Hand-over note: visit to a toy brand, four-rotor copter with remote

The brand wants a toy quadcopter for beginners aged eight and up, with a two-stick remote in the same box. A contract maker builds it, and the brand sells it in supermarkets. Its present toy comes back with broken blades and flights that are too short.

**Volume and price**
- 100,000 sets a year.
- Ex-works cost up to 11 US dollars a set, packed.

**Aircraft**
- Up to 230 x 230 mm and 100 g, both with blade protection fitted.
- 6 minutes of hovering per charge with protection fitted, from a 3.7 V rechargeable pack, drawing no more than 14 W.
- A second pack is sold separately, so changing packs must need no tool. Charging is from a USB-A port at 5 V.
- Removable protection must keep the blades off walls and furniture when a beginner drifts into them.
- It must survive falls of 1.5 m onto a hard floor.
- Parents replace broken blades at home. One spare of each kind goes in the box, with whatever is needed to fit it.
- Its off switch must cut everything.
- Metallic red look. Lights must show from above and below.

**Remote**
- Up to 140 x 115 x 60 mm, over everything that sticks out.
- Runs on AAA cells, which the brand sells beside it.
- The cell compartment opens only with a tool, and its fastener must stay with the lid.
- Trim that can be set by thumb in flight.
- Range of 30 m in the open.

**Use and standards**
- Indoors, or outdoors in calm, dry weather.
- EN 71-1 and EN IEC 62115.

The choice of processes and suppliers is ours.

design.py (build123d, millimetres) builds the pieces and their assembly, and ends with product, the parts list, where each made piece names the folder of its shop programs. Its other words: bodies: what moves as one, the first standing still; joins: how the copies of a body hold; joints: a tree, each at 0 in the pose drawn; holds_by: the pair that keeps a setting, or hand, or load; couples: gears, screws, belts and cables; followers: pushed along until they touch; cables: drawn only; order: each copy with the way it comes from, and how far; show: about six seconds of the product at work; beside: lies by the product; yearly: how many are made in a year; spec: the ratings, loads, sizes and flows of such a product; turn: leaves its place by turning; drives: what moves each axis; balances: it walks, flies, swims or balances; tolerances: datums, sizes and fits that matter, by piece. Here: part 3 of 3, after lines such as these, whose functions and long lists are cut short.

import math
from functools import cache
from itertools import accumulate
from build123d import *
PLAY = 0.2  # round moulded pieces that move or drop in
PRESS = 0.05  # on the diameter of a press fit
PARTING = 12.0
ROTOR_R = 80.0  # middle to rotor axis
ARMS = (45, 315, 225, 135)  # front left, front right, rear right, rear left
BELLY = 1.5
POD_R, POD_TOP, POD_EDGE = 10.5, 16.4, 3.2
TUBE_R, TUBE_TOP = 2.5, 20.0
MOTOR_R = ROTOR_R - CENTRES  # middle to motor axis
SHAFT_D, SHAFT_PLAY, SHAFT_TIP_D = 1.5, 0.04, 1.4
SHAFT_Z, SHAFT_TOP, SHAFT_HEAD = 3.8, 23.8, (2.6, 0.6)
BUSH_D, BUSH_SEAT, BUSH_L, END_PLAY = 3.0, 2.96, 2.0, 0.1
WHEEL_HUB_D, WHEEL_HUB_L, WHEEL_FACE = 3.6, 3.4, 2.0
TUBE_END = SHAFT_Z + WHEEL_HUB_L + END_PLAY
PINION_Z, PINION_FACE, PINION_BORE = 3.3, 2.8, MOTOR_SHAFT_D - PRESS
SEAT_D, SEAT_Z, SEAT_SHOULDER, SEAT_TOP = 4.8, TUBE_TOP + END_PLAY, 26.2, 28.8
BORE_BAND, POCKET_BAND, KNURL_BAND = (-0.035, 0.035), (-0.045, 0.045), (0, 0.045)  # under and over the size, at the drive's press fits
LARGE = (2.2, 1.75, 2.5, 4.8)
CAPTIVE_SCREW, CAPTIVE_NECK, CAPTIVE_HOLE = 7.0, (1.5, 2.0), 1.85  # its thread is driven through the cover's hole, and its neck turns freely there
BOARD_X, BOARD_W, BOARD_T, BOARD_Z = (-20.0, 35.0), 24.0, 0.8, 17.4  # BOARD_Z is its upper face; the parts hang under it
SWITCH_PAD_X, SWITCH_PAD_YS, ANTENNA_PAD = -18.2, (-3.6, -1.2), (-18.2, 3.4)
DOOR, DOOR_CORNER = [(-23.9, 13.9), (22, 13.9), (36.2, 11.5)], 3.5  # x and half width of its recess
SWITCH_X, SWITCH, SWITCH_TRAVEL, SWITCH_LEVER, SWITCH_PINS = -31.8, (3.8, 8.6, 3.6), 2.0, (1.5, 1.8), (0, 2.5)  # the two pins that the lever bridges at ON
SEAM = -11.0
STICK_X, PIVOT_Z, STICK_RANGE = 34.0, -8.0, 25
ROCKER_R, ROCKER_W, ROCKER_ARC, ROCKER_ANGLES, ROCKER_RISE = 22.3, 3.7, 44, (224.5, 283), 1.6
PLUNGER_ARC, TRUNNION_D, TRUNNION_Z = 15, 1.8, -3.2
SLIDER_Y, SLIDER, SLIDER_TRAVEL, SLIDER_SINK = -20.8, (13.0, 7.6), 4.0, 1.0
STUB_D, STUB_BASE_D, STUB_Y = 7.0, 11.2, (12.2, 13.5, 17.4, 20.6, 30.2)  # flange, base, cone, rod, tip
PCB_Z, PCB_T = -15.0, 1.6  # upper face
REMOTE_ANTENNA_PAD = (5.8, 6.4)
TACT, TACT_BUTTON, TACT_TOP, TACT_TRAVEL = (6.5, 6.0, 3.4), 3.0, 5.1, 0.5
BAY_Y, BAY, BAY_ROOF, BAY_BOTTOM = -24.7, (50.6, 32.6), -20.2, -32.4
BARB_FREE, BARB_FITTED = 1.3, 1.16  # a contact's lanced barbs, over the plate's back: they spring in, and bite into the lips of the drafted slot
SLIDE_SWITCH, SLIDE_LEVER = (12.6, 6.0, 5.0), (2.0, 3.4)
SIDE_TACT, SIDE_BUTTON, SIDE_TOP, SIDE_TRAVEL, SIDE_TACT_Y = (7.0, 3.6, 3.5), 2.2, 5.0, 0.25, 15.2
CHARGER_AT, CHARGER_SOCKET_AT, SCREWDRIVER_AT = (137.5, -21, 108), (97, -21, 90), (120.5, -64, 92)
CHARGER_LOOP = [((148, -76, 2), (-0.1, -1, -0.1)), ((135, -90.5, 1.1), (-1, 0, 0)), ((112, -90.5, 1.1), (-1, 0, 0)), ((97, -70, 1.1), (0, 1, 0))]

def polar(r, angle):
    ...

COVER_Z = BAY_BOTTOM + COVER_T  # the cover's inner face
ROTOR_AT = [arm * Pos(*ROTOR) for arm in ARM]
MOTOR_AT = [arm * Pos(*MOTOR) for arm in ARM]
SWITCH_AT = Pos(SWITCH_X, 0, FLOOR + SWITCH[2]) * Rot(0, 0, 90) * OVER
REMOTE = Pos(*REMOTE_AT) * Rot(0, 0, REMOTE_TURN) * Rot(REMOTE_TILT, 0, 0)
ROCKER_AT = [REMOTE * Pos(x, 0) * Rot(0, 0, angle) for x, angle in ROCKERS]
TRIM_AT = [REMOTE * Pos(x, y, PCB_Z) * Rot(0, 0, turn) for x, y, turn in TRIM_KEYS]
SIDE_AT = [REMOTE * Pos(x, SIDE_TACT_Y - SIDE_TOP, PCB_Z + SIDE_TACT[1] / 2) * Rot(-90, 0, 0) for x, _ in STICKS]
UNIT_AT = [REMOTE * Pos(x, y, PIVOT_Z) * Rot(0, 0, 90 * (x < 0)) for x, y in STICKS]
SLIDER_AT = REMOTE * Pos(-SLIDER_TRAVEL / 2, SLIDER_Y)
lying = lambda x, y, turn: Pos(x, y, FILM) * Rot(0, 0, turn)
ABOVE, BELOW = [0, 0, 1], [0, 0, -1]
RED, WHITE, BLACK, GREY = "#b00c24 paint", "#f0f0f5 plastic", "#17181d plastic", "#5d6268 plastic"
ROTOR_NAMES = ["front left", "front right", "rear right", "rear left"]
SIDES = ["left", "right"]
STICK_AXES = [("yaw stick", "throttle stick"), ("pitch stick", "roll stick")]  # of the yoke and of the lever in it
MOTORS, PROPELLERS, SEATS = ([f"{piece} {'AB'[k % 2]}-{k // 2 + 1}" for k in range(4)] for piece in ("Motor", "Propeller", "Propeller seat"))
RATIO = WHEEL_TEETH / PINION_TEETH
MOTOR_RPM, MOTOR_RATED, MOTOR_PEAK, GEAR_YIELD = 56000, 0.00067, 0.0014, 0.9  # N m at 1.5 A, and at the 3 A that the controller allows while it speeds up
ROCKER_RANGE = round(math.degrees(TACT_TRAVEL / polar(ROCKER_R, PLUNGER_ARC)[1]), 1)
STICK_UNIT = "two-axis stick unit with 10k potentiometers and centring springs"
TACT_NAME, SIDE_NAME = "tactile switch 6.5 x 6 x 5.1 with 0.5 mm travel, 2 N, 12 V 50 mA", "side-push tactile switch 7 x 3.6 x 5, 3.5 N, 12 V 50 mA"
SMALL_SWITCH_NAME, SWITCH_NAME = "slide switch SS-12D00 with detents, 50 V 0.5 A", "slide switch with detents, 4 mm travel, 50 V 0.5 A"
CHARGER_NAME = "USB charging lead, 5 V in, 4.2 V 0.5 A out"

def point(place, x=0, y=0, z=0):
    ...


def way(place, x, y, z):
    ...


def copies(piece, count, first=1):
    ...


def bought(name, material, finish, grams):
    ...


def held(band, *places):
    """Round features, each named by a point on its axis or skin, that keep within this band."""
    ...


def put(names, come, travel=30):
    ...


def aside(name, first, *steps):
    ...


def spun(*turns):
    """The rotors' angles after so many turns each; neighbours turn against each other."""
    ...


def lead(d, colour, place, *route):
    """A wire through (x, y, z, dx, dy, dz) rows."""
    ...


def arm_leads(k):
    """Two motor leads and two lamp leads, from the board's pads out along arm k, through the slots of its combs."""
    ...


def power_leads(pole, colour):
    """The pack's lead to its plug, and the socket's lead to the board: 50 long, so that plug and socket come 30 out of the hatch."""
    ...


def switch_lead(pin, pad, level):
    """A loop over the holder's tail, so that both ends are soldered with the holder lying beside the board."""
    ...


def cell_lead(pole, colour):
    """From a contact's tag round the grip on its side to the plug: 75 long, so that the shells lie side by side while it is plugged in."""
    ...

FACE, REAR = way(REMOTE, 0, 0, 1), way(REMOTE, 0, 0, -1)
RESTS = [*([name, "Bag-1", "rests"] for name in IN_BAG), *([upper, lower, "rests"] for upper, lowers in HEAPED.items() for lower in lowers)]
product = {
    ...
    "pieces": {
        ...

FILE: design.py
        "Battery pad": bought("self-adhesive foam pad 30 x 4 x 1.4", "foam", BLACK, 0.02),
        "Battery socket": bought("keyed battery socket BT2.0 on AWG 22 leads, two solid 1 mm pins at 2.0 mm, 15 A in bursts and 9 A steady", "PA6", WHITE, 0.5),
        "Battery plug": bought("keyed battery plug BT2.0, two poles at 2.0 mm, 15 A in bursts and 9 A steady", "PA6", WHITE, 0.2),
        "Cell socket": bought("keyed side-entry socket PicoBlade 53048, two pins at 1.25 mm, 1 A", "PA6", WHITE, 0.05), "Cell plug": bought("keyed plug PicoBlade 51021, two poles at 1.25 mm, 1 A", "PA6", WHITE, 0.03),
        "Aircraft switch": bought(SMALL_SWITCH_NAME, "steel DC01", "nickel", 0.25), "Aircraft switch lever": bought(SMALL_SWITCH_NAME, "PA6", BLACK, 0.03),
        "Arm lamp": bought("LED 3 mm without flange, white, 3 V 10 mA", "acrylic", "#f4e6e6 plastic", 0.06), "Foot": {"bought": "FOOT 5x1.5"},
        **{name: {"bought": "TAPPING 1.4x4"} for name in ("Propeller screw", "Board screw", "Spare screw")}, "Shell screw": {"bought": "TAPPING 1.4x5"},
        **{name: {"bought": "TAPPING 2.2x6.5"} for name in ("Remote board screw", "Case screw")},
        "Cover screw": {**bought("captive pan-head tapping screw 2.2 x 7 with cross recess, necked under its head", "cold-heading steel C10C", "zinc steel", 0.3),
                        "threads": [{"male": True, "d": LARGE[0], "pitch": -0.8, "from": [0, 0, -CAPTIVE_NECK[1]], "to": [0, 0, -CAPTIVE_SCREW]}]},
        "Stick unit": bought(STICK_UNIT, "steel DC01", "nickel", 3.6), "Stick yoke": bought(STICK_UNIT, "acetal (POM)", WHITE, 0.2), "Stick lever": bought(STICK_UNIT, "acetal (POM)", WHITE, 0.2),
        "Trim switch": bought(TACT_NAME, "PA6", "nickel", 0.2), "Trim button": bought(TACT_NAME, "PA6", BLACK, 0.03),
        "Shoulder switch": bought(SIDE_NAME, "PA6", "nickel", 0.15), "Shoulder button": bought(SIDE_NAME, "PA6", BLACK, 0.02),
        "Remote switch": bought(SWITCH_NAME, "steel DC01", "nickel", 0.7), "Remote switch lever": bought(SWITCH_NAME, "PA6", BLACK, 0.05),
        "Pilot lamp": bought("LED 3 mm on a spacer, red, 2 V 5 mA", "acrylic", "#4a1518 plastic", 0.25),
        "Cell bridge": bought(f"AAA battery contact pair with conical spring, 8 mm free, and barbs, {BARB_FREE} mm free", "spring steel", "nickel", 0.8),
        "Minus contact": bought(f"AAA battery contact with conical spring, 8 mm free, solder tag and barbs, {BARB_FREE} mm free", "spring steel", "nickel", 0.5),
        "Plus contact": bought(f"AAA battery contact with button, solder tag and barbs, {BARB_FREE} mm free", "spring steel", "nickel", 0.4), "Cell": {"bought": "CELL AAA", "grams": 11.5},
        "Bag": bought("zip bag 70 x 100", "LDPE", "clear", 0.8), "Screwdriver": bought("cross screwdriver PH00", "steel C45", BLACK, 1.2),
        "Charger": bought(CHARGER_NAME, "PVC", BLACK, 5), "USB plug": bought(CHARGER_NAME, "steel DC01", "nickel", 1.5), "Charger socket": bought("keyed two-pin socket BT2.0 of the charging lead", "PVC", BLACK, 0.6),
    },
    "tolerances": {  # every press fit of the drive grips at both ends of its band
        "Upper shell": {"features": [*held(BORE_BAND, *((*polar(ROTOR_R, a), z) for a in ARMS for z in (TUBE_END + BUSH_L / 2, TUBE_TOP - BUSH_L / 2))),
                                     *held(POCKET_BAND, *((*polar(MOTOR_R, a), POD_TOP) for a in ARMS))]},
        "Pinion": {"features": held(BORE_BAND, (0, 0, PINION_FACE / 2))}, "Gear wheel": {"features": held(BORE_BAND, ((SHAFT_D - PRESS) / 2, 0, WHEEL_FACE / 2))},
        **{seat: {"features": held(BORE_BAND, (0, 0, (SHAFT_TOP - SEAT_Z) / 2))} for seat in ("Propeller seat A", "Propeller seat B")},
        "Rotor shaft": {"features": held(KNURL_BAND, (SHAFT_TIP_D / 2, 0, (SEAT_Z + SHAFT_TOP) / 2 - SHAFT_Z))},
    },
    "bodies": {
        "frame": ["Upper shell-1", "Lower shell-1"],  # with all else that lies still: the remote's case, the guards and the bag are free of the aircraft
        **{f"{name} rotor": [PROPELLERS[k], SEATS[k], *(f"{piece}-{k + 1}" for piece in ("Propeller screw", "Rotor shaft", "Gear wheel"))] for k, name in enumerate(ROTOR_NAMES)},
        **{f"{name} motor": [f"Motor rotor-{k + 1}", f"Pinion-{k + 1}"] for k, name in enumerate(ROTOR_NAMES)},
        "aircraft switch": ["Aircraft switch lever-1"], "remote switch": ["Remote switch lever-1", "Power slider-1"],
        **{f"{side} yoke": [f"Stick yoke-{k + 1}"] for k, side in enumerate(SIDES)}, **{f"{side} stick": [f"Stick lever-{k + 1}", f"Stick-{k + 1}"] for k, side in enumerate(SIDES)},
        **{f"trim {k}": [f"Trim rocker-{k}"] for k in range(1, 5)}, **{f"trim button {k}": [f"Trim button-{k}"] for k in range(1, 9)},
        **{f"{side} key": [f"{side.title()} shoulder key-1"] for side in SIDES}, **{f"{side} button": [f"Shoulder button-{k + 1}"] for k, side in enumerate(SIDES)},
    },
    "joins": [
        *([f"Bush-{k}", "Upper shell-1", "press"] for k in range(1, 9)), *([motor, "Upper shell-1", "press"] for motor in MOTORS),
        *([f"{a}-{k}", f"{b}-{k}", "press"] for a, b in (("Pinion", "Motor rotor"), ("Gear wheel", "Rotor shaft")) for k in range(1, 5)), *([seat, f"Rotor shaft-{k}", "press"] for k, seat in enumerate(SEATS, 1)),
        *([foot, "Lower shell-1", "glue"] for foot in copies("Foot", 4)), *([f"Arm lamp-{k}", f"Lamp lens-{k}", "glue"] for k in range(1, 5)),
        *([lens, "Upper shell-1", "glue"] for lens in copies("Lamp lens", 4)), ["Aircraft switch-1", "Battery holder-1", "press"], ["Battery pad-1", "Battery holder-1", "glue"],
        ["Battery door-1", "Lower shell-1", "snap"], ["Battery socket-1", "Battery door-1", "rests"],
        ["Battery plug-1", "Battery socket-1", "press"], ["Cell plug-1", "Cell socket-1", "press"],  # their sprung contacts hold them, and a hand pulls them out
        *([name, "Remote board-1", "solder"] for name in (*copies("Stick unit", 2), *copies("Trim switch", 8), *copies("Shoulder switch", 2), "Remote switch-1", "Pilot lamp-1", "Cell socket-1")),
        *([f"Stick-{k}", f"Stick lever-{k}", "press"] for k in (1, 2)), ["Power slider-1", "Remote switch lever-1", "press"],
        *([name, "Rear shell-1", "press"] for name in (*copies("Cell bridge", 2), "Minus contact-1", "Plus contact-1")),
        *RESTS,  # as packed; in flight each guard is sprung over two pegs, and a hoop is pressed on each of its rings
    ],
    "joints": [
        *({"name": f"{name} rotor", "type": "hinge", "on": "frame", "moves": f"{name} rotor", "at": point(at, z=PARTING), "axis": ABOVE} for name, at in zip(ROTOR_NAMES, ROTOR_AT)),
        *({"name": f"{name} motor", "type": "hinge", "on": "frame", "moves": f"{name} motor", "at": point(at, z=PARTING), "axis": ABOVE} for name, at in zip(ROTOR_NAMES, MOTOR_AT)),
        {"name": "aircraft switch", "type": "slide", "on": "frame", "moves": "aircraft switch", "at": point(SWITCH_AT, z=SWITCH[2]), "axis": [0, 1, 0], "range": [0, SWITCH_TRAVEL], "holds_by": ["Aircraft switch lever-1", "Aircraft switch-1"]},
        {"name": "remote switch", "type": "slide", "on": "frame", "moves": "remote switch", "at": point(SLIDER_AT, z=PCB_Z + SLIDE_SWITCH[2]), "axis": way(REMOTE, 1, 0, 0), "range": [0, SLIDER_TRAVEL], "holds_by": ["Remote switch lever-1", "Remote switch-1"]},
        # the springs inside each stick unit bring it back to its middle
        *({"name": name, "type": "hinge", "on": on, "moves": moves, "at": point(UNIT_AT[k]), "axis": way(UNIT_AT[k], *axis), "range": [-STICK_RANGE, STICK_RANGE], "holds_by": "hand"}
          for k, side in enumerate(SIDES) for name, on, moves, axis in zip(STICK_AXES[k], ("frame", f"{side} yoke"), (f"{side} yoke", f"{side} stick"), ((-1, 0, 0), (0, 1, 0)))),
        *({"name": f"trim {k + 1}", "type": "hinge", "on": "frame", "moves": f"trim {k + 1}", "at": point(at, ROCKER_R, 0, TRUNNION_Z), "axis": way(at, 1, 0, 0), "range": [-ROCKER_RANGE, ROCKER_RANGE], "holds_by": "hand"} for k, at in enumerate(ROCKER_AT)),
        *({"name": f"trim button {k + 1}", "type": "slide", "on": "frame", "moves": f"trim button {k + 1}", "at": point(at, z=TACT[2]), "axis": REAR, "range": [0, TACT_TRAVEL]} for k, at in enumerate(TRIM_AT)),
        *({"name": f"{side} key", "type": "slide", "on": "frame", "moves": f"{side} key", "at": point(at, z=SIDE_TOP + 4), "axis": way(at, 0, 0, -1), "range": [0, SIDE_TRAVEL], "holds_by": "hand"} for side, at in zip(SIDES, SIDE_AT)),
        *({"name": f"{side} button", "type": "slide", "on": "frame", "moves": f"{side} button", "at": point(at, z=SIDE_TACT[2]), "axis": way(at, 0, 0, -1), "range": [0, SIDE_TRAVEL]} for side, at in zip(SIDES, SIDE_AT)),
    ],
    "couples": [{"follows": f"{name} motor", "drive": f"{name} rotor", "ratio": -RATIO, "between": [f"Pinion-{k + 1}", f"Gear wheel-{k + 1}"]} for k, name in enumerate(ROTOR_NAMES)],
    "followers": [
        *({"joint": f"trim button {k + 1}", "between": [f"Trim button-{k + 1}", f"Trim rocker-{k // 2 + 1}"], "toward": -1} for k in range(8)),
        *({"joint": f"{side} button", "between": [f"Shoulder button-{k + 1}", f"{side.title()} shoulder key-1"], "toward": -1} for k, side in enumerate(SIDES)),
    ],
    "drives": [{"joint": f"{name} rotor", "by": [MOTORS[k], f"Motor rotor-{k + 1}"], "rated": MOTOR_RATED * RATIO * GEAR_YIELD, "peak": MOTOR_PEAK * RATIO * GEAR_YIELD, "speed": 6 * MOTOR_RPM / RATIO, "brake": False} for k, name in enumerate(ROTOR_NAMES)],
    # Aircraft, 3.7 V from the battery (25 A in bursts; its protection trips at 15 A): 6 A at full throttle, 12 A for the tenth of a second in which all four rotors speed up.
    #   AWG 22 leads and the BT2.0 plug (9 A steady, 15 A in bursts) bring it to the flight board, whose copper bears 10 A steady.
    #   The belly switch carries only the gate current of Q6 (35 A), which feeds the motors, and Q7 (4 A), which feeds logic and lamps: OFF cuts all, whatever the drivers do.
    #   Motors, 1.5 A each and 3 A at the peak: low-side transistors Q1 to Q4 (5 A steady, 20 A in pulses) with freewheel diodes, two soldered leads along each arm.
    #   A shunt of 5 milliohms in the return tells the controller the current. It ramps the pulses to stay under the peak, and stops all four
    #   within 0.1 s when a blocked rotor (7.4 A) takes more than its pulse width explains, or when the remote's signal is lost
    #   Lamps, 8 mA each: transistor Q5, two soldered leads along each arm. No brakes, no encoders.
    #   3.0 V, 30 mA, from the regulator: controller, gyro and accelerometer, barometer, radio with its wire antenna.
    # Remote, 4.5 V from three AAA cells, 40 mA: two leads and a keyed plug to the board, resettable fuse, diode, slide switch, buzzer, then 3.0 V for controller, sticks, keys, lamp and radio.
    # Charging lead: 5 V from USB, 4.2 V 0.5 A to the battery's plug.
    "cables": [
        *(wire for k in range(4) for wire in arm_leads(k)),
        *power_leads(-1, "red"), *power_leads(1, "black"),
        *(switch_lead(pin, pad, level) for pin, pad, level in zip(SWITCH_PINS, SWITCH_PAD_YS, (14.8, 14.0))),
        # each white wire is an antenna, so its far end is free
        lead(0.6, "white", Pos(), (*ANTENNA_PAD, BOARD_Z, 0, 0, 1), (ANTENNA_PAD[0] - 2.6, ANTENNA_PAD[1], BOARD_Z + 2.6, -1, 0, 0), (-32, ANTENNA_PAD[1], 18, -1, 0, -0.3), (-42, 6, 14, -1, 0.2, -0.3)),
        cell_lead(1, "red"), cell_lead(-1, "black"),
        lead(0.6, "white", REMOTE, (*REMOTE_ANTENNA_PAD, PCB_Z, 0, 0, 1), (2, STUB_Y[0] - 1, SEAM, -0.3, 1, 0), (0, STUB_Y[3], SEAM, 0, 1, 0), (0, STUB_Y[-1] - 1.4, SEAM, 0, 1, 0)),
        {"d": 1.8, "finish": "black rubber", "through": [["frame", point(lying(*CHARGER_AT), -36, 0, 8), way(lying(*CHARGER_AT), -1, 0, 0)], *(["frame", list(at), list(to)] for at, to in CHARGER_LOOP),
                                                       ["frame", point(lying(*CHARGER_SOCKET_AT), -8, 0, 2.5), way(lying(*CHARGER_SOCKET_AT), 1, 0, 0)]]},
    ],
    "order": [  # the upper shell lies on its back and takes all parts and soldered leads; the lower shell goes on bare
        {"put": ["Upper shell-1"]}, put(copies("Bush", 4), BELOW), put(copies("Bush", 4, 5), ABOVE),
        *(step for k in range(1, 5) for step in (
            aside(f"motor {k}", [MOTORS[k - 1], f"Motor rotor-{k}"], put(f"Pinion-{k}", BELOW)), put(f"@motor {k}", BELOW),
            aside(f"shaft {k}", f"Rotor shaft-{k}", put(f"Gear wheel-{k}", ABOVE)), put(f"@shaft {k}", BELOW), put(SEATS[k - 1], ABOVE),
            aside(f"lamp {k}", f"Lamp lens-{k}", put(f"Arm lamp-{k}", ABOVE)), put(f"@lamp {k}", BELOW))),
        put("Flight board-1", BELOW), put(copies("Board screw", 4), BELOW),
        aside("holder", "Battery holder-1", put("Battery pad-1", BELOW), put(["Aircraft switch-1", "Aircraft switch lever-1"], BELOW)), put("@holder", BELOW),
        put("Lower shell-1", BELOW), put(copies("Shell screw", 10), BELOW), put(copies("Foot", 4), BELOW),
        put("Battery-1", BELOW), aside("plug", "Battery socket-1", put("Battery plug-1", [0, 1, 0])), put("@plug", BELOW),
        {**put("Battery door-1", [-0.77, 0, -0.64]), "turn": {"at": [DOOR[-1][0] - PLAY, 0, BELLY], "axis": [0, -1, 0], "angle": 40}},
        put(PROPELLERS, ABOVE), put(copies("Propeller screw", 4), ABOVE),
        aside("controls", "Remote board-1", *(put([f"{a}-{k}", f"{b}-{k}"], FACE) for a, b, count in (("Trim switch", "Trim button", 8), ("Shoulder switch", "Shoulder button", 2), ("Remote switch", "Remote switch lever", 1)) for k in range(1, count + 1)),
              *(put([f"Stick unit-{k}", f"Stick yoke-{k}", f"Stick lever-{k}"], FACE) for k in (1, 2)), put(["Pilot lamp-1", "Cell socket-1"], FACE), put([*copies("Stick", 2), "Power slider-1"], FACE)),
        aside("back", "Rear shell-1", put([*copies("Cell bridge", 2), "Minus contact-1", "Plus contact-1"], REAR)),
        aside("remote", "Front shell-1", put(copies("Trim rocker", 4), REAR), put(["Left shoulder key-1", "Right shoulder key-1", "Antenna stub-1"], REAR), put("@controls", REAR, 45), put(copies("Remote board screw", 4), REAR),
              {"put": ["Cell plug-1"], "path": [[5 * v for v in way(REMOTE, 0, -1, 0)], [30 * v for v in REAR]]}, put("@back", REAR), put(copies("Case screw", 4), REAR, 40), put(copies("Cell", 3), REAR),
              {**put("Cell cover-1", way(REMOTE, 0, 0.96, -0.28)), "turn": {"at": point(REMOTE, 0, BAY_Y - BAY[1] / 2, COVER_Z), "axis": way(REMOTE, -1, 0, 0), "angle": 16}}, put("Cover screw-1", REAR)),
        put("@remote", ABOVE, 60),
        *(put(name, ABOVE) for name in (*copies("Guard hoop", 4), *copies("Guard", 2))),
        aside("spares", "Bag-1", *(put(name, [0, 1, 0], 100) for name in (copies("Spare screw", 4), "Screwdriver-1", "Propeller A-3", "Propeller B-3", "Charger socket-1")), put(["Charger-1", "USB plug-1"], [-0.15, 1, 0], 70)), put("@spares", ABOVE),
    ],
    "beside": [*copies("Guard", 2), *copies("Guard hoop", 4), "Bag-1", *copies("Spare screw", 4)],
    "show": [
        {"move": {"aircraft switch": SWITCH_TRAVEL, "remote switch": SLIDER_TRAVEL}, "seconds": 0.6}, {"light": True, "seconds": 0.4},
        {"move": {"throttle stick": STICK_RANGE, **spun(1, 1, 1, 1)}, "seconds": 1.1},  # climb: all four alike
        {"move": {"pitch stick": STICK_RANGE, **spun(3, 3, 3.5, 3.5)}, "seconds": 1, "steady": True},  # forward: the rear pair faster
        {"move": {"pitch stick": 0, "roll stick": STICK_RANGE, **spun(5.5, 5, 5.5, 6)}, "seconds": 1, "steady": True},  # to the right: the left pair faster
        {"move": {"roll stick": 0, "yaw stick": -STICK_RANGE, **spun(7.5, 7.5, 7.5, 8.5)}, "seconds": 1, "steady": True},  # turn right: the anticlockwise pair faster
        {"move": {"throttle stick": 0, "yaw stick": 0, **spun(9, 9, 9, 10)}, "seconds": 1.1},
    ],
    "spec": {"grams": 190, "volts": 3.7, "watts": 14, "run_hours": 0.1},
}
